**Product**
A ball screw linear stage, sold without a motor.

**Who needs it**
Builders of small assembly machines and Cartesian robots. They want an axis that bolts in and takes their own servo.

**Performance**
- Stroke 210 mm, speed 500 mm/s, thrust 170 N
- Payload 20 kg level, its centre up to 100 mm to any side of the table's centre; 6 kg upright
- Repeatability ±0.01 mm
- If power fails at full speed and full level load, the stage stops itself undamaged

**Size and mass**
- At most 430 mm long and 110 mm wide, without motor, leads and mating plug
- At most 3.3 kg

**Must fit**
- Servo: 100 W, 0.32 N m rated, 0.95 N m peak, 3,000 rpm; shaft 8 x 25 mm, pilot 30 mm, four M4 on a 46 mm circle; available with a brake
- Other small motors will follow, and must not need a new stage
- Machine bed: six M5 screws, two rows 30 mm apart, pitch 100 mm
- Load: face 48 mm above the bed; M5 threads in two rows 74 mm apart, pitch 30 mm, with a 5 mm dowel hole midway in each row

**Signals**
- Both ends of travel and home, for a 24 V controller, through one connector
- The customer sets the switching points
- A broken end-of-travel wire must block travel

**Surroundings**
- Dry indoor halls, light dust, continuous cycling
- Regreased without dismantling

**Volume, cost and maker**
- 1,500 a year
- Works cost at most €240
- Made by a precision machine shop with small plastic and rubber presses. It grinds flat faces only: no form wheels, no thread grinder.

---

## What the motor and the load ask

The lead follows from the motor. At 90% efficiency, thrust is 2π × 0.32 × 0.9 / lead.

| Lead | Speed at 3,000 rpm | Thrust | Result |
|---|---|---|---|
| 5 mm | 250 mm/s | 362 N | too slow |
| **10 mm** | 500 mm/s | 181 N | chosen |
| 20 mm | 1,000 mm/s | 90 N | too weak |

Guide and seals take about 5 N of the 181, which leaves 176 N. At peak torque the screw pushes with 537 N, and its bearings must hold that. A 10 mm lead runs backwards under load, so an upright stage needs the braked motor.

A 20 kg load 100 mm off centre puts 20 N m on the guide. Rated thrust adds 8.5 N m of pitch if the load's centre is 25 mm above the table, 50 mm above the screw.

## One channel and one block

| Layout | At these limits | Result |
|---|---|---|
| Flat base, two bought guides, bought nut between them | about 85 mm wide before sensors, so it fits; but two guides to buy and align with the screw | loses on cost |
| Steel channel as guide, bought nut in a carriage | at most a 20.8 mm round body fits between the guide's return bores, with no wall left; a nut body for a 12 x 10 screw is wider | does not fit |
| **Steel channel, carriage and nut cut from one block** | 60 mm rail, one guide, one hardened block | chosen |

The rail is 60 x 23 x 304 mm. Its length is fully used: 210 of stroke, 58 of block, two buffers of 15.5 and 2.5 to spare at each end. The screw's axis lies level with the rail's top, 23 mm above the bed. The table rises beside the cover in two 11 mm wings and puts the load face 25 mm higher, at 48 mm.

## Ball tracks without a form wheel

Form-ground arches would carry more, but the shop grinds flat faces only. The guide's tracks are therefore 90 degree vees. Two rows of 4 mm balls on each side win back part of the loss.

At 150 N a contact, a 4 mm ball on a flat reaches about 4,600 MPa. Fifty-two loaded balls at 45 degrees then carry:

- 52 × 150 × 0.707 = 5.5 kN straight down
- about 47 N m in pitch or yaw, over the block's length
- about 107 N m in roll, at 19.35 mm from the axis

The load cases above come to 28.5 N m of pitch. With the load 100 mm to one side instead, they are 20 N m of roll, 170 × 0.1 = 17 N m of yaw and 8.5 N m of pitch, together just under 0.8 of the ratings. With the 100 mm on a diagonal, they are 14 N m of roll, 12 N m of yaw and 22.6 N m of pitch. With the weight itself that makes 0.13 + 0.26 + 0.48 + 0.04, or about 0.9. This case sets the block's length: one 4 mm shorter, with a loaded ball fewer in each row, bears only 40 N m in pitch or yaw, and the sum would reach about 1.05. The 0.9 leaves little to spare on an assumed load height, so a stage must be fully loaded on the diagonal and its tracks examined.

At peak torque about 420 of the 537 N go into moving the load, and with its centre 100 mm to one side the sum reaches about 1.6. For such loads the drive's torque must be limited to its rated value, which the buyer has still to agree.

The nut's groove is also a vee, turned with inserts and lapped after hardening. It has 3.7 loaded turns, and each of its 60 loaded balls carries about 4 N at 170 N. A plastic deflector at each end lifts the balls out along the tangent and turns them into a return bore. Balls are picked from graded sizes to take up the play.

## Holding the screw

The screw is a bought 12 x 10 shaft, rolled to grade C7; a ground one would strain the cost target. An angular contact pair, 8 x 22 x 7, takes thrust both ways at the motor end. A 6 mm bore bearing floats in the end plate. With 316 mm between bearing centres and a 10 mm core, the first whirling speed is near 19,000 rpm.

Housing and end plate sit on 3 mm dowels in 3.3 mm holes, so each can shift 0.15 mm. Each is tightened with the block run up to it, and the nut centres the bearing. I expect about 0.02 mm; an even torque along the stroke proves it.

A disc coupling good for 1.5 N m joins the shafts, against 0.95 N m peak. A separate adapter carries the motor's pattern, so another motor changes only the adapter and, if its shaft differs, the coupling.

## Running out of track

At 500 mm/s the load holds 2.5 J; with carriage and rotating parts I estimate 3.2 J. Two polyurethane buffers at each end meet the table 2.5 mm outside the stroke. I estimate a stop 7.5 mm outside, of the 7.85 mm before the block's end meets the housing. That loads the guide to about 0.85 of its static rating, even with the load centred and its centre of gravity no more than 25 mm above the table. For a load 100 mm off centre the end stops must be dampers: at an even 170 N they need at least 3.2 J / 170 N = 19 mm at each end, against 5 now, while rubber, whose force climbs as it gives, would need twice that and overrun the 430 mm. Which dampers do this, and how they sit in housing and end plate, has still to be worked out; they are then to be tested.

## Pieces and processes at 1,500 a year

| Piece | Material | Process and what it asks |
|---|---|---|
| Rail | steel C45 | milled, tracks induction hardened, ground; straight flanks |
| Nut block | 16MnCr5 | milled, turned, case hardened, ground, lapped |
| Housing, adapter, end plate, table | 6061-T6 | milled, anodised; aluminium keeps the mass down |
| Cover, sensor rail | 6063-T6 | extruded, sawn, drilled, the cover also milled under its ends; constant section |
| Deflectors, end caps, turn pieces | acetal | moulded, 3,000 to 6,000 a year each; draft and coring |
| End seals | NBR on 304 plate | moulded onto laser-cut steel |
| Ball retainers | 301 spring wire | bent |
| Flag | 304 | laser cut, cranked |
| Window lid | 304 | laser cut |
| Bearing retainer | steel C45 | milled |
| Spacer, locknut | 11SMnPb30 | turned; sawn, turned and tapped |
| Set piece; sensor nuts | brass; S235 | sawn; sawn and tapped |
| Buffers | polyurethane | cut from cord |
| Screw, bearings, coupling, balls, sensors, plug, nipple, fasteners | – | bought |

## Signals, leads and grease

Three slotted sensors slide in a rail low on the left side, and a flag on the table's left wing passes through them. The end-of-travel outputs conduct while the beam is clear, so a broken wire reads as a trip. The leads snap into a duct under the sensor rail and run to one 12-pole plug on the end plate. No cable moves with the carriage. The motor-end sensor has 145 mm of spare lead, as far as it can slide.

A nozzle reaches the grease nipple through a 9 mm hole in the end plate. Channels in the end cap lead the grease to the screw and to both sides' ball turns.

## Putting it together

1. Fit the deflectors, load the nut's balls and wind in the screw.
2. Fit caps, retaining wires and seals, then snap in the guide balls.
3. Slide the block into the rail. Fit housing and locknut, then end plate and support bearing, centring each end.
4. Grease, and check the torque.
5. Add sensors, table, flag, coupling, adapter, cover and window lid.

The coupling's clamp screws are reached through the housing's window. A finger could reach the turning coupling there too, so a 1 mm steel lid with two screws closes the window; a longer cover would be trapped under the load, with the clamp screws beneath it. The lid comes off to clamp the motor's shaft, and must be back on before the stage runs. The bed screws are reached from above with the cover off, before the load goes on.

## Check against the brief

| Target | Verdict |
|---|---|
| 210 mm, 500 mm/s | met |
| 170 N | not yet shown: 176 N by calculation is only 3.5% over, on an assumed efficiency and without the screw bearings' friction. Screw and bearings together must reach 87%, to be measured; if they don't, preload or seal drag must come down |
| 20 kg, 100 mm off centre | within the static ratings at rated thrust, to any side, with the load's centre up to 25 mm above the table, a height to be asked of the buyer; the load on a diagonal, at about 0.9 of the ratings before any preload, is to be tested; missed at peak torque unless the drive is limited |
| 6 kg upright | met with a braked motor; 65 N with the carriage |
| ±0.01 mm | to be tested; it depends on the lapped groove |
| Power failure at full speed | to be tested for a low, centred load; missed for one 100 mm off centre, which can dent the tracks |
| 430 x 110 mm | met as drawn, 392 x 96; 404 long with the motor's screws started for delivery. Longer end stops bring this to at least 392 + 2 × 14 = 420, so the 430 stays open until the stops are chosen, and the screws must then be packed loose |
| 3.3 kg | met as drawn by estimate, 2.8 to 3.0 kg; the extra length for dampers adds about 0.2 kg, which makes up to 3.2 before the dampers' own weight, so the changed stage must be weighed |
| Motor, bed and load patterns; 48 mm | met |
| Other motors | met through the adapter |
| Signals | met once the customer has set the sensors; until then they protect nothing |
| Continuous cycling | open: flat flanks load the balls more than arches would, and at 0.9 of the static ratings they press the tracks at about 4,400 MPa, which hardened steel doesn't bear for long under rolling. The life must be worked out for the buyer's duty, the guide given more or larger balls to suit, and the result is to be tested |
| Light dust | to be tested; wipers guard the block, but the side slots are open |
| Regreasing | met |
| €240 | not costed; served by the single block, rolled screw, flat-ground tracks and moulded caps, while bought dampers will add to it; the costing, with them included, is due before release |

Trade-offs that I accept:

- The M4 screws at the rail's ends leave 2.25 mm of wall in housing and end plate. Further in, their threads would approach the hardened tracks.
- Only 2 mm of housing stands between the coupling's well and the side recesses.
- The upper rail screws at the motor end leave little room for a hand, so a long ball-end key goes in through the front face.

Running life on flat flanks is not yet established. That I do not accept, and it stays open as the table says.

To the buyer: the model that follows still has the plain buffers, and they hold up the stage's release. So does the guide's running life. Until dampers take their place and that life is shown, please treat it as a design to look at and not as one to order.

design.py (build123d, millimetres) builds the pieces and their assembly, and ends with product, the parts list, where each made piece names the folder of its shop programs. Its other words: bodies: what moves as one, the first standing still; joins: how the copies of a body hold; joints: a tree, each at 0 in the pose drawn; after: joints that move first; holds_by: the pair that keeps a setting, or hand, or load; flexible: thin and springy; stops: copies that meet at the end of a range; couples: gears, screws, belts and cables; cables: drawn only; order: each copy with the way it comes from, and how far; show: about six seconds of the product at work; stands: false if it is held, hung or bolted down; mounted: what a wall, door or bench holds; part_of: the larger machine; carries: the load of its use; yearly: how many are made in a year; spec: the ratings, loads, sizes and flows of such a product; tools: tool points with their payload; tolerances: datums, sizes and fits that matter, by piece. Part 1 of 2:

FILE: design.py
"""LK60 ball screw linear stage: steel U-rail, 12 x 10 screw, 210 stroke, flange for a 40 mm servo."""
from math import acos, asin, atan, atan2, cos, degrees, hypot, pi, radians, sin, sqrt, tan

from build123d import *


# Pieces are drawn as seen from the motor: X to the right, Y up, Z toward the motor, mostly with the origin on the screw's axis.
# In the product, y runs from the housing's face to the far end.
AXIS_H = 23
STROKE = 210
LEAD_IN = 0.5
EDGE = 0.3
DRAFT = 1

# Metric screws: pitch, clearance hole, ISO 4762 head diameter and key
PITCH = {2.5: 0.45, 3: 0.5, 4: 0.7, 5: 0.8}
CLEAR = {2.5: 2.9, 3: 3.4, 4: 4.5, 5: 5.5}
HEAD_D = {2.5: 4.5, 3: 5.5, 4: 7, 5: 8.5}
KEY = {2.5: 2, 3: 2.5, 4: 3, 5: 4}
BUTTON = {2.5: (4.7, 1.4, 1.5), 3: (5.7, 1.65, 2)}  # ISO 7380 head diameter, height, key
LOW_HEAD_D, LOW_HEAD_H = 6, 0.8
TAP_RUN_OUT = 2  # pitches of drilled hole under a blind thread

# Rail
RAIL_W, RAIL_L = 60, 304
CHANNEL_W, FLOOR_T, FLOOR_R = 40, 6.5, 1
TROUGH_W, TROUGH_DEPTH = 18, 3
BASE_HOLES = [(x, -RAIL_L / 2 + z) for x in (-15, 15) for z in (-100, 0, 100)]  # M5 into the host machine
M5_CBORE_D, BASE_CBORE_DEPTH = 9.5, 4.5
END_SCREW_X, END_SCREW_YS, END_THREAD = 25, (-17.5, -7), 9  # in the middle of the walls, just outside the tracks' hardened skin
END_SCREWS = [(side * END_SCREW_X, y) for side in (-1, 1) for y in END_SCREW_YS]
DOWEL_X, DOWEL_D, DOWEL_L, DOWEL_DEPTH, DOWEL_DRILL = 26, 3, 8, 4, 2.8
DOWELS = [(side * DOWEL_X, sum(END_SCREW_YS) / 2) for side in (-1, 1)]
DOWEL_TIGHT, DOWEL_SLIP = 2.98, 3.3  # pressed into the rail; housing and end plate float on them until the nut has centred their bearings
END_FLANGE_T = 6

# Ball guide: two rows a side, four-point contact
# With 52 balls loaded, at 150 N a contact, it bears 5.5 kN, 47 N m of pitch or yaw and 107 N m of roll at rest
# The tracks are ground 90 degree vees, where a form wheel would give gothic arches
GUIDE_BALL_D, GUIDE_BALLS = 4, 34  # they fill a circuit but for half a ball
TRACK_X, TRACK_YS = 19.35, (-3.8, -11)
TRACK_MID, TRACK_PITCH = sum(TRACK_YS) / 2, TRACK_YS[0] - TRACK_YS[1]
VEE_DEPTH = GUIDE_BALL_D / 2 * sqrt(2)  # from the ball's centre to the vee's point
RELIEF_D, RELIEF_DEPTH = 1.5, 2.3  # at the point of the block's vees, for the wheel's edge
CROWN_D, CROWN_END_D, CROWN_L = 3.9, 4.5, 2.5  # the block's tracks open out at both ends, so that the balls take up load on a ramp
TRACK_MOUTH_D = 5.6  # the rail's tracks are countersunk at both ends
TURN_R, RETURN_D, TURN_MOUTH_D = 3.7, 4.3, 4.8
TURN_X, RETURN_X = TRACK_X - TURN_R, TRACK_X - 2 * TURN_R
TRACKS, RETURNS = ([(side * x, y) for side in (-1, 1) for y in TRACK_YS] for x in (TRACK_X, RETURN_X))
WIRE_D, WIRE_BEND_R, WIRE_HOOK_X, WIRE_HOOK_L = 0.8, 1.2, 9.5, 2.7
WIRE_X = TRACK_X + GUIDE_BALL_D / 2 + WIRE_D / 2 + 0.1
WIRE_SLOT_W, WIRE_SLOT_X = 1.2, 22.5

# Ball screw 12 x 10, right hand, and its nut
# The screw is rolled, with a gothic arch. The nut's groove is a lapped 90 degree vee, where a round form tool would give an arch
# At 170 N each of its 60 loaded balls carries 4 N, and bears 54
SCREW_D, LEAD = 12, 10
NUT_BALL_D, NUT_BALLS = 2.4, 82
PITCH_R, GROOVE_R, NUT_BORE, NUT_ROOT_W = 6.2, 1.35, 12.8, 0.8
LEAD_ANGLE = atan(LEAD / (2 * pi * PITCH_R))
GROOVE_FIT_R = NUT_BALL_D / 2 * sqrt((1 + 1 / cos(LEAD_ANGLE) ** 2) / 2)  # the ball's reach at 45 degrees in a section through the axis
ARCH_FIT_R = GROOVE_FIT_R + 0.008  # the screw's groove climbs more steeply at its root, and is that much wider
NUT_ROOT_R = PITCH_R + GROOVE_FIT_R * sqrt(2) - NUT_ROOT_W / 2
NUT_RETURN_R, NUT_RETURN_D, NUT_TURN_R = 10.5, 2.7, 3
NUT_EXIT_RUN = sqrt(NUT_RETURN_R ** 2 - PITCH_R ** 2)  # along the tangent, from the groove to the return bore
NUT_EXIT_ANGLE = 270 - degrees(acos(PITCH_R / NUT_RETURN_R))
NUT_EXIT_Z = LEAD * (2 + (NUT_EXIT_ANGLE - 270) / 360)  # 3.7 loaded turns in all
NUT_GROOVE_END = -NUT_EXIT_Z - 0.7  # the groove is open at the motor's end, and runs out in the far pocket
POCKET_X, POCKET_W, POCKET_RUN, POCKET_UNDER = 5.7, 3.8, 9.6, 3
DEFLECTOR_END = POCKET_RUN + POCKET_W / 2 - 0.4
TONGUE_R, TONGUE_FROM, TONGUE_W, TONGUE_LIFT = 5.5, 2.8, 1.2, 0.2
MOULDED_PLAY = 0.15

# Nut block and what is screwed to its ends
BLOCK_W, BLOCK_L, BLOCK_TOP, BLOCK_BOTTOM = 37.4, 58, 10, -15
BLOCK_HOLES = [(x, z) for x in (-14, 14) for z in (-15, 15)]
BLOCK_THREAD = 8
CAP_W, CAP_T, CAP_TOP, CAP_BOTTOM, CAP_R, CAP_BORE = 39, 7.5, 9.5, -15, 1.5, 13
CAP_SCREWS = [(side * x, y) for side in (-1, 1) for x, y in ((9, 6.3), (6.3, -12))]
CAP_THREAD = 5
CAP_PINS, CAP_PIN_D, CAP_PIN_L, CAP_PIN_PLAY = [(-13.5, 7), (13.5, 7)], 2, 2, 0.1
SCOOP_R, SCOOP_FROM = 1.8, 3.2
SPOOL_R, SPOOL_H = 2.6, TRACK_PITCH + 5.4
GATE_TAB_R, GATE_TAB_L, GATE_ROOM = 1.3, 0.6, 0.7  # the turn piece's gate is on a tab, which stands free in a notch of the cap and lets it in one way only
GREASE_PORT, GREASE_W, GREASE_DEPTH, GREASE_FEED_R, GREASE_BRANCH_R = (-15, 2.8), 1, 0.8, 8.1, 10.3
NIPPLE_D, NIPPLE_THREAD, NIPPLE_AF, NIPPLE_HEX_H = 3, 7, 5, 3
WIRE_GROOVE_W, WIRE_GROOVE_DEPTH, HOOK_BED_L = 1, 1.1, 1.3
CORING_DEPTH = 5.5
CAP_CORING = [(0, -10.9, 6.6, 4.4, 0), (15, 3, 5, 3.4, 0),  # x, y, length, width, angle
              *[(side * x, y, length, width, side * angle) for side in (-1, 1)
                for x, y, length, width, angle in ((10.2, 1.2, 4.6, 3.2, 90), (15, 7.1, 6, 1.8, 0), (7.3, TRACK_MID, 4.6, 3, 0))]]
DEFLECTOR_CORING = (7, 6.5, 4.8, 5.2)  # y, z, length, height
SEAL_PLATE_T, SEAL_T, SEAL_BORE, HEAD_ROOM_D, NIPPLE_ROOM_D = 1, 1.5, 14, 5.2, 6.6
SEAL_HOLES = [*[(x, y, CLEAR[2.5]) for x, y in CAP_SCREWS], (*GREASE_PORT, CLEAR[NIPPLE_D]), (0, 0, SEAL_BORE)]
BLOCK_REACH = BLOCK_L / 2 + CAP_T + SEAL_PLATE_T + SEAL_T
LIP_T, LIP_SQUEEZE, LIP_GAP, WIPER_R, WIPER_W = 0.8, 0.15, 0.1, 5.35, 1.2
LIP_ANGLE = 270 + 360 * (BLOCK_REACH - LIP_T / 2) / LEAD  # where the screw's groove passes the lip

# Table
TABLE_W, TABLE_TOP, TABLE_BOTTOM, WING_GAP = 86, 25, 1, 64
BRIDGE_TOP, BRIDGE_W, GUTTER_TOP, RIB_GUTTER_W = 19.5, 50, 16.5, 17.5
TABLE_SEAT_W, TABLE_GRIP, SEAT_RELIEF = BLOCK_W + 0.1, 4, 1.5
LOAD_X, LOAD_PITCH, LOAD_THREAD, LOAD_DOWEL_D, LOAD_DOWEL_DEPTH = 37, 30, 10, 5, 8
FLAG_T, FLAG_L, FLAG_OFFSET, FLAG_R = 1, 16, 3.8, 1
FLAG_TOP, FLAG_STEP, FLAG_BOTTOM = 15, 3.5, -9.3
FLAG_SCREW_Y, FLAG_SCREW_PITCH, FLAG_THREAD = 10.5, 8, 6.5
CARRIAGE_Y = 155

# Motor housing, adapter and end plate
BODY_W, BODY_TOP, BODY_BOTTOM, BODY_CHAMFER = 59, 21, -22, 0.8
HOUSING_L, HOUSING_BORE, FACE_CHAMFER = 62, 30, 0.4
ACCESS_D, ACCESS_HOLES = 4, [(x, y) for x in (-26, 26) for y in (-18, -6)]
WINDOW_W, WINDOW_FROM, WINDOW_TO = 40, 9.5, 44
WINDOW_R, WINDOW_DEPTH = 1.6, 15  # round corners
LID_W, LID_L, LID_T, LID_R = 57, 44.5, 1, 1.5  # it closes the window, and ends just short of the cover
LID_SCREW_X, LID_Y = 24.5, (WINDOW_FROM + WINDOW_TO) / 2
WELL_W, WELL_R, WELL_FLOOR = 38, 6.5, -17
RECESS_X, RECESS_TOP, RECESS_R = 21, 2.5, 4.5
ADAPTER_W, ADAPTER_T, ADAPTER_CHAMFER, ADAPTER_BORE = 42, 10, 1.2, 27
SPIGOT_D, SPIGOT_L = HOUSING_BORE - 0.05, 2
PILOT_D, PILOT_DEPTH, MOTOR_PCD = 30, 3.5, 46  # flange of a 40 mm servo
MOTOR_SCREWS = [(MOTOR_PCD / 2 * cos(radians(a)), MOTOR_PCD / 2 * sin(radians(a))) for a in (45, 135, 225, 315)]
KNURL_TEETH, KNURL_DEPTH = 30, 0.12
MOTOR_SCREW_OUT = 8  # started for delivery, and held by their locking patch; through a 5 mm flange they end 2 short of the housing
ADAPTER_PCD, M3_CBORE_D, ADAPTER_GRIP, ADAPTER_THREAD = 40, 6, 3, 6
ADAPTER_SCREWS = [(ADAPTER_PCD / 2 * cos(radians(a)), ADAPTER_PCD / 2 * sin(radians(a))) for a in (30, 150, 210, 330)]
END_PLATE_T, GREASE_HOLE_D = 8, 9  # the hole takes a grease gun's pointed nozzle, 6 across
RAIL_END_Y = HOUSING_L + RAIL_L

# Screw bearings
FIXED_BORE, FIXED_OD, FIXED_W, FIXED_RING_D = 8, 22, 7, 12.5  # 708 angular contact pair, matched back to back: clamping its rings sets the preload
FIXED_Y, SEAT_LIP_D, SEAT_RIM_D = 46, 19, 24.4  # one bore holds both bearings; its rim stands up in the retainer's pocket, and pilots the retainer
SHOULDER_Y = FIXED_Y + 2 * FIXED_W
SUPPORT_BORE, SUPPORT_OD, SUPPORT_W, SUPPORT_RING_D, SUPPORT_Y = 6, 15, 5, 8.9, RAIL_END_Y + 1  # 696
FIXED_SHIELD_D, SUPPORT_SHIELD_D, SHIELD_SUNK = 18.5, 13, 0.3
RETAINER_W, RETAINER_H, RETAINER_T, RETAINER_R, RETAINER_BORE, RETAINER_GRIP, RETAINER_THREAD = 34, 32, 5, 4.5, 16, 2.8, 7
RETAINER_Y, RETAINER_GAP = HOUSING_L - RETAINER_T, 0.5  # it lies flush in a pocket, and stands off its floor, so that its screws clamp the outer rings
RETAINER_POCKET = RETAINER_T + RETAINER_GAP
RETAINER_RECESS_D, RETAINER_RECESS = SEAT_RIM_D + 0.4, SHOULDER_Y - RETAINER_Y
RETAINER_SCREWS = [(x, y) for x in (-12.5, 12.5) for y in (-10.5, 10.5)]
SPACER_D, SPACER_BORE, SPACER_L = 12, 8.1, 1.5
LOCKNUT_AF, LOCKNUT_D, LOCKNUT_L, LOCKNUT_PITCH = 14, 17, 7, 1
SET_PIECE_D, SET_PIECE_L, SET_SCREW_L = 2.4, 1.5, 3
DRIVE_D, DRIVE_Y = 6, 27.5
COLLAR_D, COLLAR_L, TAIL_L = 8.5, 1, 7
TAPER_D, TAPER_L = 10, 2  # lead-in at both ends of the screw's body
CLIP_D, CLIP_OD, CLIP_T, CLIP_GROOVE_W = 5.7, 8, 0.7, 0.8  # DIN 471
SHAFT_PLAY = 0.01

# Buffers: two at each end, which the table strikes
BUFFER_D, BUFFER_OUT, BUFFER_SEAT, BUFFER_SEAT_D = 8, 15.5, 4, 7.5
BUFFERS = [(-23.5, 12), (23.5, 12)]

# Disc coupling
COUPLING_D, COUPLING_L, COUPLING_Y, HUB_L, DISC_GAP, DISC_T = 26, 30, 7.5, 10, 1.5, 0.3
MOTOR_SHAFT_D, SLIT_W, SLIT_TO, SLIT_ANGLE = 8, 0.8, 12.2, -8
DISC_BOLT_R, DISC_BOLT_D, DISC_HOLE_D = 9.5, 2.5, 5.2
CLAMP_X, CLAMP_Z, CLAMP_SEAT = -8, 3.5, 3.5

# Cover
COVER_W, COVER_T, COVER_Y, SKIRT_T, SKIRT_H = 62, 1.5, 49.5, 1, 4.6
COVER_L = RAIL_END_Y + END_PLATE_T - COVER_Y
COVER_SCREW_X, COVER_SCREW_IN, COVER_THREAD = 12, 3.7, 6
FLUTES, FLUTE_PITCH, FLUTE_W, FLUTE_DEPTH = 5, 2, 0.8, 0.35
RIBS, RIB_PITCH, RIB_W, RIB_SHORT = 3, 6, 4, 1  # under the cover, they let it bear a hand

# Sensor rail and sensors
STRIP_W, STRIP_H, STRIP_Y, STRIP_WALL, STRIP_LIP, STRIP_MOUTH = 6, 9, -8, 1.3, 1, 3.3
DUCT_W, DUCT_H, DUCT_MOUTH, DUCT_BEAD = 2.6, 7.8, 2, 0.8  # under it, the leads snap into a duct
STRIP_SCREWS, STRIP_THREAD, STRIP_ACCESS_D = (-16, 16 - RAIL_L), 4.5, 6.2
SLIDER_L, SLIDER_H, SLIDER_T = 20, 6, 3
SENSOR_L, SENSOR_HOLES, SENSOR_FLANGE_T, SENSOR_FLANGE_H = 20, 14, 2, 7
FORK_L, FORK_GAP, FORK_ARM, FORK_TOP, FORK_FLOOR, FORK_BOTTOM = 6.5, 5, 3, 5.5, -3.5, -12
CABLE_D, CABLE_OUT, CABLE_DOWN = 2.4, 2.5, 9.5
HOME_Y = 256
PLUG_W, PLUG_H, PLUG_T, PLUG_Y, PLUG_EAR_W, PLUG_EAR_T, PLUG_SCREW_X = 27, 10, 8, -16, 41, 2, 17  # on the end plate
PLUG_LEAD_X, PLUG_MOUTH_X, PLUG_MOUTH_W, PLUG_POLE_PITCH = -11, 2.5, 19, 2.5
PLUG_SCREWS = [(-PLUG_SCREW_X, PLUG_Y), (PLUG_SCREW_X, PLUG_Y)]

LOW = (Align.CENTER, Align.CENTER, Align.MIN)
HIGH = (Align.CENTER, Align.CENTER, Align.MAX)


def face_up(y):
    """A plane at height y that looks up; its y runs along -Z."""
    return Plane((0, y, 0), x_dir=(1, 0, 0), z_dir=(0, 1, 0))


def face_left(x):
    """A plane at x that looks to the left; its x runs along Z."""
    return Plane((x, 0, 0), x_dir=(0, 0, 1), z_dir=(-1, 0, 0))


def face_back(z):
    """A plane at z that looks away from the motor; its x runs along -X."""
    return Plane((0, 0, z), x_dir=(-1, 0, 0), z_dir=(0, 0, -1))


def blind_thread(d, depth):
    """A tapped hole and the run-out that is drilled under it."""
    Hole(d / 2, depth)
    Hole((d - PITCH[d]) / 2, depth + TAP_RUN_OUT * PITCH[d])


def led_in_hole(d, depth, lead_in=EDGE):
    """A seat with a chamfer at its mouth."""
    Hole(d / 2, depth)
    Cone(d / 2 - lead_in, d / 2 + lead_in, 2 * lead_in, align=HIGH, mode=Mode.SUBTRACT)


def screw_groove():
    """The section of the screw's groove from the ball's centre on: a gothic arch, for contact at 45 degrees."""
    off = (GROOVE_R - ARCH_FIT_R) * sin(radians(45))
    reach = sqrt(GROOVE_R ** 2 - off ** 2) - off
    with BuildSketch() as arch:
        with BuildLine():
            RadiusArc((0, reach), (-reach, 0), -GROOVE_R)
            RadiusArc((-reach, 0), (0, -reach), -GROOVE_R)
            Line((0, -reach), (0, reach))
        make_face()
    return arch.sketch


def vee(depth, way, root=0):
    """The section of a 90 degree groove from the ball's centre on, with its point at way * depth, cut off to a root of that width."""
    with BuildSketch() as section:
        Polygon((0, way * depth), (0, -way * depth), *[(way * (depth - root / 2), way * y) for y in sorted({-root / 2, root / 2})], align=None)
    return section.sketch


def groove_turn(section, rise=LEAD):
    """A ball groove from angle 0 at z = 0, by default one turn of it."""
    return Solid.sweep((Plane.XZ * Pos(PITCH_R, 0) * section).face(), Wire([Edge.make_helix(LEAD, rise, PITCH_R)]), is_frenet=True)


def deflector_path():
    """The balls' way from the nut's groove into the return bore: (along the tangent, along the axis) of the turn's start, centre and end."""
    run = NUT_EXIT_RUN - NUT_TURN_R * (1 + sin(LEAD_ANGLE))
    start = (run, run * tan(LEAD_ANGLE))
    centre = (NUT_EXIT_RUN - NUT_TURN_R, start[1] - NUT_TURN_R * cos(LEAD_ANGLE))
    return start, centre, (NUT_EXIT_RUN, centre[1])


# ---------------------------------------------------------------- frame

def make_rail():
    with BuildPart() as rail:
        with BuildSketch() as section:
            Rectangle(RAIL_W, AXIS_H, align=(Align.CENTER, Align.MAX))
            RectangleRounded(CHANNEL_W, 2 * (AXIS_H - FLOOR_T), FLOOR_R, mode=Mode.SUBTRACT)
            RectangleRounded(TROUGH_W, 2 * (AXIS_H - FLOOR_T + TROUGH_DEPTH), FLOOR_R, mode=Mode.SUBTRACT)
            chamfer([v for v in section.vertices() if abs(v.Y) < 0.01 or abs(v.X) > RAIL_W / 2 - 0.01], EDGE)
            for x, y in TRACKS:
                with Locations((x, y)):
                    add(vee(VEE_DEPTH, x / TRACK_X), mode=Mode.SUBTRACT)
            with Locations(*[(0, y) for y in TRACK_YS]):
                Rectangle(2 * WIRE_SLOT_X, WIRE_SLOT_W, mode=Mode.SUBTRACT)
        extrude(amount=-RAIL_L)
        with Locations(face_up(FLOOR_T - AXIS_H)), Locations(*[(x, -z) for x, z in BASE_HOLES]):
            Hole(CLEAR[5] / 2, FLOOR_T)
            Cylinder(M5_CBORE_D / 2, 2 * BASE_CBORE_DEPTH, mode=Mode.SUBTRACT)
        with Locations(Plane.XY, face_back(-RAIL_L)):
            with Locations(*END_SCREWS):
                blind_thread(4, END_THREAD)
            with Locations(*DOWELS):
                led_in_hole(DOWEL_TIGHT, DOWEL_DEPTH + 1)
            with Locations(*TRACKS):
                Cone(0, TRACK_MOUTH_D / 2, TRACK_MOUTH_D / 2, align=HIGH, mode=Mode.SUBTRACT)
        with Locations(face_left(-RAIL_W / 2)), Locations(*[(z, STRIP_Y) for z in STRIP_SCREWS]):
            blind_thread(3, STRIP_THREAD)
    return rail.part


def body_outline(width, corner):
    with BuildSketch() as outline:
        with Locations((0, BODY_BOTTOM)):
            Rectangle(width, BODY_TOP - BODY_BOTTOM, align=(Align.CENTER, Align.MIN))
        chamfer(outline.vertices(), corner)
    return outline.sketch


def make_motor_housing():
    with BuildPart() as housing:
        extrude(body_outline(BODY_W, BODY_CHAMFER), amount=-HOUSING_L)
        chamfer(housing.edges().group_by(Axis.Z)[-1], FACE_CHAMFER)
        for width, radius, depth in ((WINDOW_W, WINDOW_R, WINDOW_DEPTH), (WELL_W, WELL_R, BODY_TOP - WELL_FLOOR)):
            with BuildSketch(face_up(BODY_TOP)), Locations((0, (WINDOW_FROM + WINDOW_TO) / 2)):
                RectangleRounded(width, WINDOW_TO - WINDOW_FROM, radius)
            extrude(amount=-depth, mode=Mode.SUBTRACT)
        # Side recesses for the heads of the rail screws
        for side in (-1, 1):
            with BuildSketch(face_left(side * RECESS_X)), Locations((-WINDOW_FROM, RECESS_TOP)):
                RectangleRounded(HOUSING_L - END_FLANGE_T - WINDOW_FROM, 2 * AXIS_H, RECESS_R, align=Align.MAX)
            extrude(amount=-side * BODY_W / 2, mode=Mode.SUBTRACT)
        led_in_hole(HOUSING_BORE, WINDOW_FROM + 1, LEAD_IN)
        with Locations(*ADAPTER_SCREWS):
            blind_thread(3, ADAPTER_THREAD)
        # A long ball-end key reaches the rail screws through the face, and a bent one from the side
        with Locations(*ACCESS_HOLES):
            Hole(ACCESS_D / 2, WINDOW_FROM + RECESS_R)
        with BuildSketch(face_back(-HOUSING_L)):
            RectangleRounded(RETAINER_W + 2 * RETAINER_GAP, RETAINER_H + 2 * RETAINER_GAP, RETAINER_R + RETAINER_GAP)
        extrude(amount=-RETAINER_POCKET, mode=Mode.SUBTRACT)
        with Locations(face_back(RETAINER_POCKET - HOUSING_L)):
            Cylinder(SEAT_RIM_D / 2, RETAINER_RECESS, align=LOW)
            with Locations(*RETAINER_SCREWS):
                blind_thread(3, RETAINER_THREAD)
        with Locations(face_back(RETAINER_GAP - SHOULDER_Y)):
            led_in_hole(FIXED_OD, 2 * FIXED_W - RETAINER_GAP)
            Hole(SEAT_LIP_D / 2, SHOULDER_Y - WINDOW_TO)
        with Locations(face_back(-HOUSING_L)):
            with Locations(*BUFFERS):
                led_in_hole(BUFFER_SEAT_D, BUFFER_SEAT, LEAD_IN)
            with Locations(*END_SCREWS):
                Hole(CLEAR[4] / 2, END_FLANGE_T + RECESS_R)
            with Locations(*DOWELS):
                led_in_hole(DOWEL_SLIP, END_FLANGE_T)
        with Locations(face_up(BODY_TOP)), Locations(*[(side * COVER_SCREW_X, COVER_Y + COVER_SCREW_IN) for side in (-1, 1)]):
            blind_thread(3, COVER_THREAD)
        with Locations(face_up(BODY_TOP)), Locations(*[(side * LID_SCREW_X, LID_Y) for side in (-1, 1)]):
            blind_thread(3, COVER_THREAD)
    return housing.part


def make_motor_adapter():
    """Its back lies on z = 0."""
    with BuildPart() as adapter:
        extrude(body_outline(ADAPTER_W, ADAPTER_CHAMFER), amount=ADAPTER_T)
        chamfer(adapter.edges().group_by(Axis.Z)[-1], EDGE)
        Cylinder(SPIGOT_D / 2, SPIGOT_L, align=HIGH)
        chamfer(adapter.edges().group_by(Axis.Z)[0], EDGE)
        with Locations((0, 0, ADAPTER_T)):
            led_in_hole(PILOT_D, PILOT_DEPTH)
            Hole(ADAPTER_BORE / 2)
            with Locations(*MOTOR_SCREWS):
                Hole(4 / 2)
            with Locations(*ADAPTER_SCREWS):
                CounterBoreHole(CLEAR[3] / 2, M3_CBORE_D / 2, ADAPTER_T - ADAPTER_GRIP)
    return adapter.part


def make_end_plate():
    """It meets the rail at z = 0"""
    with BuildPart() as plate:
        extrude(body_outline(BODY_W, BODY_CHAMFER), amount=-END_PLATE_T)
        with BuildSketch(Plane.XY.offset(-END_FLANGE_T)), Locations((-BODY_W / 2, 0), (BODY_W / 2, 0)):
            Rectangle(BODY_W - 2 * RECESS_X, BODY_W)
        extrude(amount=-END_PLATE_T, mode=Mode.SUBTRACT)
        with Locations(*BUFFERS):
            led_in_hole(BUFFER_SEAT_D, BUFFER_SEAT, LEAD_IN)
        with Locations(*PLUG_SCREWS):
            Hole(3 / 2)
        with Locations((-GREASE_PORT[0], GREASE_PORT[1])):
            Hole(GREASE_HOLE_D / 2)
        with Locations(*END_SCREWS):
            Hole(CLEAR[4] / 2)
        with Locations(*DOWELS):
            led_in_hole(DOWEL_SLIP, END_FLANGE_T)
        with Locations(face_back(-END_PLATE_T)):
            led_in_hole(SUPPORT_OD, END_PLATE_T, LEAD_IN)
        with Locations(face_up(BODY_TOP)), Locations(*[(side * COVER_SCREW_X, END_PLATE_T - COVER_SCREW_IN) for side in (-1, 1)]):
            blind_thread(3, COVER_THREAD)
    return plate.part


def cover_section():
    """The extrusion; its underside lies on y = 0."""
    with BuildSketch() as section:
        with Locations((0, COVER_T)):
            Rectangle(COVER_W, SKIRT_H, align=(Align.CENTER, Align.MAX))
        Rectangle(COVER_W - 2 * SKIRT_T, SKIRT_H, align=(Align.CENTER, Align.MAX), mode=Mode.SUBTRACT)
        with GridLocations(RIB_PITCH, 0, RIBS, 1):
            Rectangle(RIB_W, SKIRT_H - COVER_T, align=(Align.CENTER, Align.MAX))
        fillet(section.vertices(), 0.4)
        with Locations((-COVER_SCREW_X, COVER_T), (COVER_SCREW_X, COVER_T)), GridLocations(FLUTE_PITCH, 0, FLUTES, 1):
            RectangleRounded(FLUTE_W, 2 * FLUTE_DEPTH, 0.2, mode=Mode.SUBTRACT)
    return section.sketch


COVER_HOLES = [(side * COVER_SCREW_X, z) for side in (-1, 1) for z in (-COVER_SCREW_IN, COVER_SCREW_IN - COVER_L)]
RIB_ENDS = [COVER_Y - HOUSING_L - RIB_SHORT, COVER_Y - RAIL_END_Y + RIB_SHORT]


def make_cover():
    with BuildPart() as cover:
        extrude(cover_section(), amount=-COVER_L)
        # The ribs are cut away where it lies on the housing and the end plate
        for z, way in zip(RIB_ENDS, (Align.MIN, Align.MAX)):
            with Locations((0, 0, z)):
                Box(RIB_GUTTER_W, SKIRT_H, COVER_L, align=(Align.CENTER, Align.MAX, way), mode=Mode.SUBTRACT)
        with Locations(face_up(COVER_T)), Locations(*[(x, -z) for x, z in COVER_HOLES]):
            Hole(CLEAR[3] / 2, COVER_T)
    return cover.part


def make_window_lid():
    """It lies on the housing at z = 0, and keeps fingers off the turning coupling"""
    with BuildPart() as lid:
        with BuildSketch():
            RectangleRounded(LID_W, LID_L, LID_R)
        extrude(amount=LID_T)
        with Locations((-LID_SCREW_X, 0), (LID_SCREW_X, 0)):
            Hole(CLEAR[3] / 2)
    return lid.part


def strip_section():
    """The sensor rail's extrusion; its back lies on x = 0."""
    with BuildSketch() as section:
        Rectangle(STRIP_W, STRIP_H, align=(Align.MAX, Align.CENTER))
        fillet(section.vertices(), 0.5)
        with Locations((-DUCT_W, -STRIP_H / 2)):
            Rectangle(STRIP_LIP, DUCT_H, align=Align.MAX)
        with Locations((-DUCT_W - STRIP_LIP, -STRIP_H / 2 - DUCT_H)):
            Rectangle(DUCT_W + STRIP_LIP - DUCT_MOUTH, DUCT_BEAD, align=Align.MIN)
        fillet(section.vertices().group_by(Axis.Y)[0], EDGE)
        with Locations((-STRIP_WALL, 0)):
            RectangleRounded(STRIP_W - STRIP_WALL - STRIP_LIP, STRIP_H - 2 * STRIP_WALL, 0.2, align=(Align.MAX, Align.CENTER), mode=Mode.SUBTRACT)
        with Locations((-STRIP_W, 0)):
            Rectangle(STRIP_W, STRIP_MOUTH, mode=Mode.SUBTRACT)
    return section.sketch


def make_sensor_rail():
    with BuildPart() as strip:
        extrude(strip_section(), amount=-RAIL_L)
        with Locations(face_left(-STRIP_W)), Locations(*[(z, 0) for z in STRIP_SCREWS]):
            CounterBoreHole(CLEAR[3] / 2, STRIP_ACCESS_D / 2, STRIP_W / 2, STRIP_W)
    return strip.part


def make_sensor_nut():
    """It slides in the sensor rail"""
    with BuildPart() as nut:
        with BuildSketch():
            Rectangle(SLIDER_L, SLIDER_H)
        extrude(amount=-SLIDER_T)
        with GridLocations(SENSOR_HOLES, 0, 2, 1):
            Hole(3 / 2)
    return nut.part


def make_bearing_retainer():
    """Its face toward the housing is at z = 0; the floor of its recess clamps the outer rings"""
    with BuildPart() as retainer:
        with BuildSketch():
            RectangleRounded(RETAINER_W, RETAINER_H, RETAINER_R)
        extrude(amount=-RETAINER_T)
        Hole(RETAINER_BORE / 2)
        led_in_hole(RETAINER_RECESS_D, RETAINER_RECESS)
        with Locations(face_back(-RETAINER_T)), Locations(*RETAINER_SCREWS):
            CounterBoreHole(CLEAR[3] / 2, M3_CBORE_D / 2, RETAINER_T - RETAINER_GRIP)
    return retainer.part


def make_buffer():
    """A length of polyurethane cord, 95 Shore A, pressed into its seat; its foot is at z = 0"""
    with BuildPart() as buffer:
        Cylinder(BUFFER_D / 2, BUFFER_SEAT + BUFFER_OUT, align=LOW)
    return buffer.part


# ---------------------------------------------------------------- screw

def screw_profile():
    """(diameter, z from, z to) from the drive end on; the fixed bearings' shoulder is at z = 0."""
    def z(y):
        return SHOULDER_Y - y
    nut_y, clip_y = FIXED_Y - SPACER_L - LOCKNUT_L, SUPPORT_Y + SUPPORT_W
    journal_y = FIXED_Y - SPACER_L + LOCKNUT_PITCH  # the thread runs out under the spacer
    return {"drive": (DRIVE_D - SHAFT_PLAY, z(DRIVE_Y), z(nut_y)),
            "thread": (FIXED_BORE, z(nut_y), z(journal_y)),
            "journal": (FIXED_BORE, z(journal_y), 0),
            "groove": (SCREW_D, 0, z(SUPPORT_Y - COLLAR_L)),
            "collar": (COLLAR_D, z(SUPPORT_Y - COLLAR_L), z(SUPPORT_Y)),
            "tail": (SUPPORT_BORE, z(SUPPORT_Y), z(clip_y)),
            "clip": (CLIP_D, z(clip_y), z(clip_y + CLIP_GROOVE_W)),
            "tip": (SUPPORT_BORE, z(clip_y + CLIP_GROOVE_W), z(SUPPORT_Y + TAIL_L))}


def make_ball_screw():
    """Bought rolled, hardened and straightened, with its ends machined. The groove runs out in a taper at both ends, so that nut and seals can be wound on"""
    steps = screw_profile()
    with BuildPart() as screw:
        with BuildSketch(Plane.XZ) as half:
            for d, start, end in steps.values():
                with Locations((0, end)):
                    Rectangle(d / 2, start - end, align=Align.MIN)
            corners = [(steps[name][0] / 2, steps[name][end]) for name, end in (("drive", 1), ("thread", 1), ("tip", 2))]
            chamfer([v for v in half.vertices() if any(hypot(v.X - r, v.Y - z) < 0.01 for r, z in corners)], LEAD_IN)
            for z, way in zip(steps["groove"][1:], (-1, 1)):
                Polygon(*[(TAPER_D / 2, z), (SCREW_D / 2, z), (SCREW_D / 2, z + way * TAPER_L)][::way], align=None, mode=Mode.SUBTRACT)
        revolve(axis=Axis.Z)
        turn = groove_turn(screw_groove())
        for k in range(-1, RAIL_L // LEAD + 1):
            with Locations((0, 0, -(k + 1) * LEAD)):
                add(turn, mode=Mode.SUBTRACT)
    return screw.part


def make_spacer():
    with BuildPart() as spacer:
        Cylinder(SPACER_D / 2, SPACER_L, align=LOW)
        Hole(SPACER_BORE / 2)
    return spacer.part


def make_locknut():
    """M8 x 1, locked by a set screw and set piece in one corner; its corners are turned off to run clear in the housing"""
    with BuildPart() as nut:
        with BuildSketch():
            Rectangle(LOCKNUT_AF, LOCKNUT_AF)
            Circle(LOCKNUT_D / 2, mode=Mode.INTERSECT)
        extrude(amount=LOCKNUT_L)
        Hole(FIXED_BORE / 2)
        with Locations(Plane((0, 0, LOCKNUT_L / 2), z_dir=(1, 1, 0))):
            Cylinder(3 / 2, LOCKNUT_D, align=LOW, mode=Mode.SUBTRACT)
    return nut.part


def make_set_piece():
    """Brass, between the set screw and the screw's thread, whose form it takes"""
    with BuildPart() as piece:
        Cylinder(SET_PIECE_D / 2, SET_PIECE_L, align=LOW)
    return piece.part


# ---------------------------------------------------------------- carriage

def pocket_outline(play=0):
    """The deflector's pocket, with X through the point where the balls leave the groove."""
    with BuildSketch() as outline:
        with Locations((POCKET_X, POCKET_RUN / 2)):
            SlotCenterToCenter(POCKET_RUN, POCKET_W - play, rotation=90)
    return outline.sketch


BLOCK_ENDS = [Plane.XY.offset(BLOCK_L / 2), face_back(-BLOCK_L / 2)]
POCKET_DEPTH = BLOCK_L / 2 - NUT_EXIT_Z + POCKET_UNDER


def make_nut_block():
    """Guide block and ball nut in one"""
    with BuildPart() as block:
        with BuildSketch() as section:
            with Locations((0, BLOCK_BOTTOM)):
                Rectangle(BLOCK_W, BLOCK_TOP - BLOCK_BOTTOM, align=(Align.CENTER, Align.MIN))
            chamfer(section.vertices(), LEAD_IN)
            for x, y in TRACKS:
                with Locations((x, y)):
                    add(vee(VEE_DEPTH, -x / TRACK_X), mode=Mode.SUBTRACT)
                    SlotCenterToCenter(2 * RELIEF_DEPTH, RELIEF_D, mode=Mode.SUBTRACT)
            with Locations(*RETURNS):
                Circle(RETURN_D / 2, mode=Mode.SUBTRACT)
            Circle(NUT_BORE / 2, mode=Mode.SUBTRACT)
            with Locations((0, -NUT_RETURN_R)):
                Circle(NUT_RETURN_D / 2, mode=Mode.SUBTRACT)
        extrude(amount=BLOCK_L / 2, both=True)
        turn = groove_turn(vee(GROOVE_FIT_R * sqrt(2), 1, NUT_ROOT_W))
        for k in range(5):
            with Locations(Location((0, 0, NUT_GROOVE_END + k * LEAD), 270 + 360 * NUT_GROOVE_END / LEAD)):
                add(turn, mode=Mode.SUBTRACT)
        for end in BLOCK_ENDS:
            extrude(end * Rot(0, 0, NUT_EXIT_ANGLE) * pocket_outline(), amount=-POCKET_DEPTH, mode=Mode.SUBTRACT)
        with Locations(*BLOCK_ENDS):
            Cone(NUT_BORE / 2 - LEAD_IN, NUT_BORE / 2 + LEAD_IN, 2 * LEAD_IN, align=HIGH, mode=Mode.SUBTRACT)
            with Locations(*TRACKS):
                Cone(CROWN_D / 2, CROWN_END_D / 2, CROWN_L, align=HIGH, mode=Mode.SUBTRACT)
            with Locations(*RETURNS):
                led_in_hole(RETURN_D, 2 * EDGE)
            with Locations(*CAP_SCREWS):
                blind_thread(2.5, CAP_THREAD)
            with Locations(*CAP_PINS):
                Hole(CAP_PIN_D / 2, CAP_PIN_L + 1)
        with Locations(face_up(BLOCK_TOP)), Locations(*BLOCK_HOLES):
            blind_thread(5, BLOCK_THREAD)
    return block.part


def deflector_channel():
    """The balls' way through a deflector: a U that is open toward the pocket's outer wall."""
    start, centre, end = deflector_path()
    first = (-POCKET_W, -POCKET_W * tan(LEAD_ANGLE))
    with BuildPart() as channel:
        with BuildLine(Plane.YZ.offset(PITCH_R)) as path:
            Line(first, start)
            RadiusArc(start, end, NUT_TURN_R)
            Line(end, (end[0], -POCKET_UNDER - 1))
        with BuildSketch(Plane((PITCH_R, *first), x_dir=(1, 0, 0), z_dir=(0, cos(LEAD_ANGLE), sin(LEAD_ANGLE)))), Locations((POCKET_W / 2, 0)):
            SlotCenterToCenter(POCKET_W, NUT_RETURN_D)
        sweep(path=path.line)
    return channel.part


def make_deflector():
    """Lifts the balls out of the groove along its tangent, at z = 0, and turns them into the return bore"""
    back, rise = POCKET_X - (POCKET_W - MOULDED_PLAY) / 2, tan(LEAD_ANGLE)
    with BuildPart() as deflector:
        extrude(Pos(0, 0, -POCKET_UNDER) * pocket_outline(MOULDED_PLAY), amount=POCKET_DEPTH)
        Hole(NUT_BORE / 2)
        # A flat on the far end leaves room for the gate's scar
        split(bisect_by=Plane.ZX.offset(DEFLECTOR_END), keep=Keep.BOTTOM)
        # The tongue reaches under the balls in the screw's groove
        with BuildSketch(Plane.YZ.offset(back)):
            Polygon(*[(y, y * rise + TONGUE_LIFT + way * TONGUE_W / 2) for y, way in ((TONGUE_FROM, -1), (NUT_BORE / 2, -1), (NUT_BORE / 2, 1), (TONGUE_FROM, 1))], align=None)
        extrude(amount=POCKET_W / 2)
        Hole(TONGUE_R)
        add(deflector_channel(), mode=Mode.SUBTRACT)
        with BuildSketch(Plane.YZ.offset(POCKET_X)), Locations(DEFLECTOR_CORING[:2]):
            RectangleRounded(*DEFLECTOR_CORING[2:], 0.8)
        extrude(amount=POCKET_W, taper=-DRAFT, mode=Mode.SUBTRACT)
    return deflector.part


def cap_outline(grow=0):
    with BuildSketch() as outline:
        with Locations((0, (CAP_TOP + CAP_BOTTOM) / 2)):
            RectangleRounded(CAP_W + 2 * grow, CAP_TOP - CAP_BOTTOM + 2 * grow, CAP_R)
    return outline.sketch


def cap_recesses():
    """What is sunk into an end cap's outer face: coring, and the beds of the retainers' hooks."""
    with BuildPart() as recesses:
        with BuildSketch(Plane.XY.offset(CAP_T)):
            for x, y, length, width, angle in CAP_CORING:
                with Locations((x, y)):
                    SlotOverall(length, width, rotation=angle)
        extrude(amount=-CORING_DEPTH, taper=DRAFT)
        for side in (-1, 1):
            with Locations(*[(side * (WIRE_HOOK_X + WIRE_SLOT_X - WIRE_GROOVE_W / 2) / 2, y, CAP_T) for y in TRACK_YS]):
                Box(WIRE_SLOT_X - WIRE_HOOK_X + WIRE_GROOVE_W / 2, WIRE_GROOVE_W, WIRE_GROOVE_DEPTH, align=HIGH)
            with Locations(*[(side * (WIRE_HOOK_X + (HOOK_BED_L - WIRE_GROOVE_W) / 2), y, CAP_T) for y in TRACK_YS]):
                Box(HOOK_BED_L, WIRE_GROOVE_W, WIRE_HOOK_L + WIRE_D, align=HIGH)
    return recesses.part


def grease_ways():
    """The feed runs from the port to a fork under the screw. From there one branch goes on to the screw and one to each side's turns, all about 15 long."""
    port, fork = degrees(atan2(GREASE_PORT[1], GREASE_PORT[0])), degrees(acos(-TRACK_MID / GREASE_BRANCH_R))
    branch_x, turn_x = GREASE_BRANCH_R * sin(radians(fork)), RETURN_X - GREASE_W / 2
    with BuildSketch() as ways:
        SlotArc(Edge.make_circle(GREASE_FEED_R, start_angle=port, end_angle=360), GREASE_W)
        SlotArc(Edge.make_circle(GREASE_BRANCH_R, start_angle=270 - fork, end_angle=270 + fork), GREASE_W)
        for angle, inner, outer in ((port, GREASE_FEED_R, hypot(*GREASE_PORT)), (270, GREASE_FEED_R, GREASE_BRANCH_R), (0, SCREW_D / 2, GREASE_FEED_R)):
            with PolarLocations(inner, 1, angle):
                Rectangle(outer - inner, GREASE_W, align=(Align.MIN, Align.CENTER))
        for side in (-1, 1):
            with Locations((side * (branch_x + turn_x) / 2, TRACK_MID)):
                Rectangle(turn_x - branch_x, GREASE_W)
            with Locations((side * turn_x, TRACK_MID)):
                Rectangle(GREASE_W, TRACK_PITCH)
    return ways.sketch


def make_end_cap(tapped=True):
    """The outer halves of the guide balls' turns; it lies on the block at z = 0"""
    with BuildPart() as cap:
        extrude(Pos(0, 0, CAP_T) * cap_outline(), amount=-CAP_T, taper=DRAFT)
        # Scoops reach into the rail's tracks
        with Locations(*[(x, y, SCOOP_FROM) for x, y in TRACKS]):
            Cone(SCOOP_R - (CAP_T - SCOOP_FROM) * tan(radians(DRAFT)), SCOOP_R, CAP_T - SCOOP_FROM, align=LOW)
        with Locations((-TURN_X, TRACK_MID), (TURN_X, TRACK_MID)):
            add(half_wheel(turn_section()), mode=Mode.SUBTRACT)
        # The turns flare toward the return bores
        with Locations(*RETURNS):
            Cone(TURN_MOUTH_D / 2, TURN_MOUTH_D / 2 - LEAD_IN, LEAD_IN, align=LOW, mode=Mode.SUBTRACT)
        with Locations(*CAP_PINS):
            Cone(CAP_PIN_D / 2 - 0.2, (CAP_PIN_D - CAP_PIN_PLAY) / 2, CAP_PIN_L, align=HIGH)
        Cone(CAP_BORE / 2 + CAP_T * tan(radians(DRAFT)), CAP_BORE / 2, CAP_T, align=LOW, mode=Mode.SUBTRACT)
        with Locations(*CAP_SCREWS):
            Hole(CLEAR[2.5] / 2)
        with Locations(GREASE_PORT):
            Hole((NIPPLE_D if tapped else NIPPLE_D - PITCH[NIPPLE_D]) / 2)
        extrude(grease_ways(), amount=GREASE_DEPTH, dir=(0, 0, 1), mode=Mode.SUBTRACT)
        add(cap_recesses(), mode=Mode.SUBTRACT)
    return cap.part


def turn_section():
    """Half a section of the room in an end cap for two turns and their inner piece."""
    with BuildSketch() as section:
        with GridLocations(0, TRACK_PITCH, 1, 2):
            Rectangle(TURN_R, RETURN_D, align=(Align.MIN, Align.CENTER))
            with Locations((TURN_R, 0)):
                Circle(RETURN_D / 2)
        Rectangle(SPOOL_R + MOULDED_PLAY / 2, SPOOL_H + 2 * MOULDED_PLAY, align=(Align.MIN, Align.CENTER))
        with Locations((0, SPOOL_H / 2)):
            Rectangle(GATE_TAB_R + GATE_ROOM, GATE_TAB_L + GATE_ROOM, align=Align.MIN)
    return section.sketch


def half_wheel(section):
    """The section swung about Y through the half above z = 0."""
    return Solid.revolve(section.face(), 180, -Axis.Y)


def make_turn_piece():
    """The inner halves of one side's two turns"""
    with BuildPart() as spool:
        with BuildSketch(mode=Mode.PRIVATE) as section:
            Rectangle(SPOOL_R, SPOOL_H, align=(Align.MIN, Align.CENTER))
            with Locations((0, SPOOL_H / 2)):
                Rectangle(GATE_TAB_R, GATE_TAB_L, align=Align.MIN)
            with Locations((TURN_R, 0)), GridLocations(0, TRACK_PITCH, 1, 2):
                Circle(RETURN_D / 2, mode=Mode.SUBTRACT)
        revolve(section.sketch, -Axis.Y, 180)
    return spool.part


def make_seal_plate():
    """It lies on the end cap at z = 0"""
    with BuildPart() as plate:
        extrude(cap_outline(), amount=SEAL_PLATE_T)
        for x, y, d in SEAL_HOLES:
            with Locations((x, y)):
                Hole(d / 2)
    return plate.part


def seal_windows():
    """Where the rubber leaves its plate bare, so that screws and nipple bear on steel."""
    with BuildPart() as windows:
        with BuildSketch(Plane.XY.offset(SEAL_PLATE_T)):
            for x, y in CAP_SCREWS:
                SlotCenterPoint((x, y * 1.5), (x, y), HEAD_ROOM_D)
            with Locations(GREASE_PORT):
                Circle(NIPPLE_ROOM_D / 2)
        extrude(amount=SEAL_T)
    return windows.part


def make_end_seal():
    """Moulded onto its plate's outer face; lips press on the four tracks, and a ring and its wiper run clear of the screw and its groove"""
    with BuildPart() as seal:
        extrude(Pos(0, 0, SEAL_PLATE_T) * cap_outline(), amount=SEAL_T)
        Hole(SEAL_BORE / 2)
        with BuildSketch(Plane.XY.offset(SEAL_PLATE_T + SEAL_T)):
            Circle(SEAL_BORE / 2)
            Circle(SCREW_D / 2 + LIP_GAP, mode=Mode.SUBTRACT)
            with PolarLocations(WIPER_R, 1, LIP_ANGLE):
                Rectangle(CAP_BORE / 2 - WIPER_R, WIPER_W, align=(Align.MIN, Align.CENTER))
            with Locations(*TRACKS):
                Circle(GUIDE_BALL_D / 2 + LIP_SQUEEZE)
        extrude(amount=-LIP_T)
        add(seal_windows(), mode=Mode.SUBTRACT)
    return seal.part


WIRE_Z = BLOCK_L / 2 + CAP_T - WIRE_D / 2 - 0.05


def make_ball_retainer():
    """Keeps a row of balls in the block when it is off the rail, and hooks into both caps"""
    hook_x = WIRE_HOOK_X - WIRE_X
    half = [(hook_x, WIRE_Z - WIRE_HOOK_L), (hook_x, WIRE_Z), (0, WIRE_Z)]
    with BuildPart() as wire:
        with BuildLine(Plane.XZ) as path:
            FilletPolyline(*half, *[(x, -z) for x, z in reversed(half)], radius=WIRE_BEND_R)
        with BuildSketch(Plane((hook_x, 0, WIRE_Z - WIRE_HOOK_L))):
            Circle(WIRE_D / 2)
        sweep(path=path.line)
    return wire.part


def make_table():
    with BuildPart() as table:
        with BuildSketch() as section:
            with Locations((0, TABLE_BOTTOM)):
                Rectangle(TABLE_W, TABLE_TOP - TABLE_BOTTOM, align=(Align.CENTER, Align.MIN))
            with Locations((0, GUTTER_TOP)):
                Rectangle(WING_GAP, TABLE_TOP, align=(Align.CENTER, Align.MIN), mode=Mode.SUBTRACT)
                Rectangle(BRIDGE_W, BRIDGE_TOP - GUTTER_TOP, align=(Align.CENTER, Align.MIN))
                Rectangle(RIB_GUTTER_W, TABLE_TOP, align=(Align.CENTER, Align.MIN), mode=Mode.SUBTRACT)
            # The seat straddles the block
            Rectangle(TABLE_SEAT_W, 2 * BLOCK_TOP, mode=Mode.SUBTRACT)
            chamfer([v for v in section.vertices() if abs(v.Y - TABLE_BOTTOM) < 0.01], LEAD_IN)
        extrude(amount=BLOCK_L / 2, both=True)
        chamfer(table.edges().group_by(Axis.Y)[-1], EDGE)
        # The seat's corners are cut back to clear the end caps, which are wider than the block
        with BuildSketch(face_up(BLOCK_TOP)), GridLocations(TABLE_SEAT_W, BLOCK_L, 2, 2):
            RegularPolygon(SEAT_RELIEF, 4)
        extrude(amount=TABLE_BOTTOM - BLOCK_TOP, mode=Mode.SUBTRACT)
        with Locations(face_up(BRIDGE_TOP)), Locations(*BLOCK_HOLES):
            CounterBoreHole(CLEAR[5] / 2, M5_CBORE_D / 2, BRIDGE_TOP - BLOCK_TOP - TABLE_GRIP, BRIDGE_TOP - BLOCK_TOP)
        with Locations(face_up(TABLE_TOP)):
            with GridLocations(2 * LOAD_X, LOAD_PITCH, 2, 2):
                blind_thread(5, LOAD_THREAD)
            with GridLocations(2 * LOAD_X, 0, 2, 1):
                led_in_hole(LOAD_DOWEL_D, LOAD_DOWEL_DEPTH)
        with Locations(face_left(-TABLE_W / 2)), Locations((0, FLAG_SCREW_Y)), GridLocations(FLAG_SCREW_PITCH, 0, 2, 1):
            blind_thread(3, FLAG_THREAD)
    return table.part


def make_flag():
    """It lies on the wing's side at x = 0. It carries no load, and is no handle: some 35 N at its tip bend it."""
    mid = -FLAG_T / 2
    with BuildPart() as flag:
        with BuildSketch():
            with BuildLine():
                FilletPolyline((mid, FLAG_TOP), (mid, FLAG_STEP), (mid - FLAG_OFFSET, FLAG_STEP), (mid - FLAG_OFFSET, FLAG_BOTTOM), radius=FLAG_R + FLAG_T / 2)
            trace(line_width=FLAG_T)
        extrude(amount=FLAG_L / 2, both=True)
        with Locations(face_left(-FLAG_T)), Locations((0, FLAG_SCREW_Y)), GridLocations(FLAG_SCREW_PITCH, 0, 2, 1):
            Hole(CLEAR[3] / 2, FLAG_T)
    return flag.part


# ---------------------------------------------------------------- bought

def hex_prism(z, across, height):
    """A hexagon that stands on z, for a key's socket or a spanner."""
    with BuildSketch(Plane.XY.offset(z), mode=Mode.PRIVATE) as hexagon:
        RegularPolygon(across / 2, 6, major_radius=False)
    return Solid.extrude(hexagon.sketch.face(), (0, 0, height))

def make_cap_screw(d, length, knurled=False):
    """ISO 4762"""
    with BuildPart() as screw:
        Cylinder(HEAD_D[d] / 2, d, align=LOW)
        fillet(screw.edges().sort_by(Axis.Z)[-1], d / 10)
        Cylinder(d / 2, length, align=HIGH)
        chamfer(screw.edges().sort_by(Axis.Z)[0], 0.12 * d)
        add(hex_prism(d, KEY[d], -0.55 * d), mode=Mode.SUBTRACT)
        if knurled:
            with BuildSketch(), PolarLocations(HEAD_D[d] / 2, KNURL_TEETH):
                RegularPolygon(KNURL_DEPTH, 4)
            extrude(amount=0.75 * d, mode=Mode.SUBTRACT)
    return screw.part


def make_button_screw(d, length):
    """ISO 7380"""
    head, height, key = BUTTON[d]
    with BuildPart() as screw:
        with BuildSketch(Plane.XZ):
            with BuildLine():
                Polyline((0.2 * head, height), (0, height), (0, -length), (0.4 * d, -length), (d / 2, 0.1 * d - length), (d / 2, 0), (head / 2, 0), (head / 2, 0.15 * height))
                RadiusArc((head / 2, 0.15 * height), (0.2 * head, height), -0.6 * head)
            make_face()
        revolve(axis=Axis.Z)
        add(hex_prism(height, key, -0.6 * height), mode=Mode.SUBTRACT)
    return screw.part


def make_low_head_screw(length):
    with BuildPart() as screw:
        Cylinder(LOW_HEAD_D / 2, LOW_HEAD_H, align=LOW)
        chamfer(screw.edges().sort_by(Axis.Z)[-1], 0.15)
        Cylinder(3 / 2, length, align=HIGH)
        chamfer(screw.edges().sort_by(Axis.Z)[0], 0.35)
        add(hex_prism(LOW_HEAD_H, 1.5, -1.5), mode=Mode.SUBTRACT)
    return screw.part


def make_set_screw(d, length):
    """ISO 4026"""
    with BuildPart() as screw:
        Cylinder(d / 2, length, align=HIGH)
        chamfer(screw.edges().sort_by(Axis.Z)[0], 0.12 * d)
        add(hex_prism(0, d / 2, -0.4 * d), mode=Mode.SUBTRACT)
    return screw.part


def make_spring_washer():
    """DIN 127 for M4"""
    with BuildPart() as washer:
        with BuildSketch():
            Circle(7.6 / 2)
            Circle(4.1 / 2, mode=Mode.SUBTRACT)
        extrude(amount=0.9)
        with Locations((-3, 0, 0.3)):
            Box(3, 0.3, 1, align=LOW, mode=Mode.SUBTRACT)
    return washer.part


def make_dowel():
    """ISO 2338"""
    with BuildPart() as dowel:
        Cylinder(DOWEL_D / 2, DOWEL_L, align=LOW)
        chamfer(dowel.edges().filter_by(GeomType.CIRCLE), EDGE)
    return dowel.part


def make_ball(d):
    with BuildPart() as ball:
        Sphere(d / 2)
    return ball.part


def make_ring(bore, outside, width, shield_d=None):
    with BuildPart() as ring:
        Cylinder(outside / 2, width, align=LOW)
        Hole(bore / 2)
        chamfer(ring.edges().filter_by(GeomType.CIRCLE), 0.15)
        if shield_d:
            with Locations((0, 0, 0), (0, 0, width)):
                Cylinder(shield_d / 2, 2 * SHIELD_SUNK, mode=Mode.SUBTRACT)
    return ring.part


def make_circlip():
    """DIN 471 for a 6 mm shaft"""
    with BuildPart() as clip:
        with BuildSketch():
            with Locations((0, 0.3)):
                Circle(CLIP_OD / 2)
            with Locations((-1.5, -CLIP_OD / 2), (1.5, -CLIP_OD / 2)):
                Circle(1.3)
                Circle(0.55, mode=Mode.SUBTRACT)
            Circle(CLIP_D / 2, mode=Mode.SUBTRACT)
            Rectangle(0.8, CLIP_OD, align=(Align.CENTER, Align.MAX), mode=Mode.SUBTRACT)
        extrude(amount=CLIP_T)
    return clip.part


def make_grease_nipple():
    """M3, funnel type as DIN 3405, for a pointed nozzle"""
    with BuildPart() as nipple:
        Cylinder(NIPPLE_D / 2, NIPPLE_THREAD, align=HIGH)
        add(hex_prism(0, NIPPLE_AF, NIPPLE_HEX_H))
        with Locations((0, 0, NIPPLE_HEX_H)):
            CounterSinkHole(0.6, 0.4 * NIPPLE_AF, counter_sink_angle=90)
    return nipple.part


CLAMP_SEATS = [Location((CLAMP_X, CLAMP_SEAT, z), (-90, 0, 0)) for z in (-CLAMP_Z, CLAMP_Z - COUPLING_L)]


def make_coupling():
    """The motor's side is at z = 0. Two clamp hubs, two flexing disc packs and a middle ring are one solid"""
    with BuildPart() as coupling:
        for z, bore in ((0, MOTOR_SHAFT_D), (HUB_L - COUPLING_L, DRIVE_D)):
            with BuildSketch(Plane.XY.offset(z)):
                Circle(COUPLING_D / 2)
                Circle(bore / 2, mode=Mode.SUBTRACT)
                with PolarLocations(DISC_BOLT_R, 2, 90):
                    Circle(DISC_HOLE_D / 2, mode=Mode.SUBTRACT)
            extrude(amount=-HUB_L)
        for end in (Plane.XY, Plane((0, 0, -COUPLING_L), x_dir=(1, 0, 0), z_dir=(0, 0, -1))):
            with BuildSketch(end):
                with Locations((SLIT_TO, 0)):
                    Rectangle(COUPLING_D, SLIT_W, align=(Align.MAX, Align.CENTER))
                with PolarLocations(DISC_BOLT_R, 2):
                    Circle(DISC_BOLT_D / 2)
            extrude(amount=-2 * CLAMP_Z, mode=Mode.SUBTRACT)
        with BuildSketch(Plane.XY.offset(-COUPLING_L / 2)):
            Circle(COUPLING_D / 2)
            Circle(SCREW_D / 2, mode=Mode.SUBTRACT)
        extrude(amount=COUPLING_L / 2 - HUB_L - DISC_GAP, both=True)
        for z, way in ((-HUB_L - DISC_GAP / 2, 1), (HUB_L + DISC_GAP / 2 - COUPLING_L, -1)):
            with BuildSketch(Plane.XY.offset(z)):
                Circle(COUPLING_D / 2 - 0.5)
                Circle(SCREW_D / 2, mode=Mode.SUBTRACT)
            extrude(amount=DISC_T / 2, both=True)
            for angle, toward in ((0, way), (90, -way)):
                with BuildSketch(Plane.XY.offset(z)), PolarLocations(DISC_BOLT_R, 2, angle):
                    Circle(DISC_BOLT_D)
                extrude(amount=toward * DISC_GAP / 2)
        with Locations(*CLAMP_SEATS):
            Cylinder(HEAD_D[2.5] / 2 + 0.25, COUPLING_D / 2, align=LOW, mode=Mode.SUBTRACT)
            Cylinder(CLEAR[2.5] / 2, CLAMP_SEAT, align=HIGH, mode=Mode.SUBTRACT)
            Hole(2.5 / 2)
    return coupling.part


FORK_Z = TABLE_W / 2 + FLAG_OFFSET + FLAG_T / 2 - RAIL_W / 2 - STRIP_W  # from the sensor rail's face to the flag


def make_sensor():
    """A slotted photoelectric sensor that lies on the sensor rail at z = 0; its lead leaves toward -X"""
    with BuildPart() as sensor:
        with BuildSketch():
            RectangleRounded(SENSOR_L, SENSOR_FLANGE_H, 1.5)
            with GridLocations(SENSOR_HOLES, 0, 2, 1):
                Circle(3.2 / 2, mode=Mode.SUBTRACT)
        extrude(amount=SENSOR_FLANGE_T)
        with BuildSketch(Plane.YZ):
            with Locations((FORK_BOTTOM, 0)):
                Rectangle(SENSOR_FLANGE_H / 2 - FORK_BOTTOM, FORK_Z, align=Align.MIN)
            with Locations((FORK_BOTTOM, FORK_Z)):
                RectangleRounded(FORK_TOP - FORK_BOTTOM, FORK_GAP + 2 * FORK_ARM, 0.8, align=(Align.MIN, Align.CENTER))
            with Locations((FORK_FLOOR, FORK_Z)):
                Rectangle(-FORK_BOTTOM, FORK_GAP, align=(Align.MIN, Align.CENTER), mode=Mode.SUBTRACT)
        extrude(amount=FORK_L / 2, both=True)
    return sensor.part
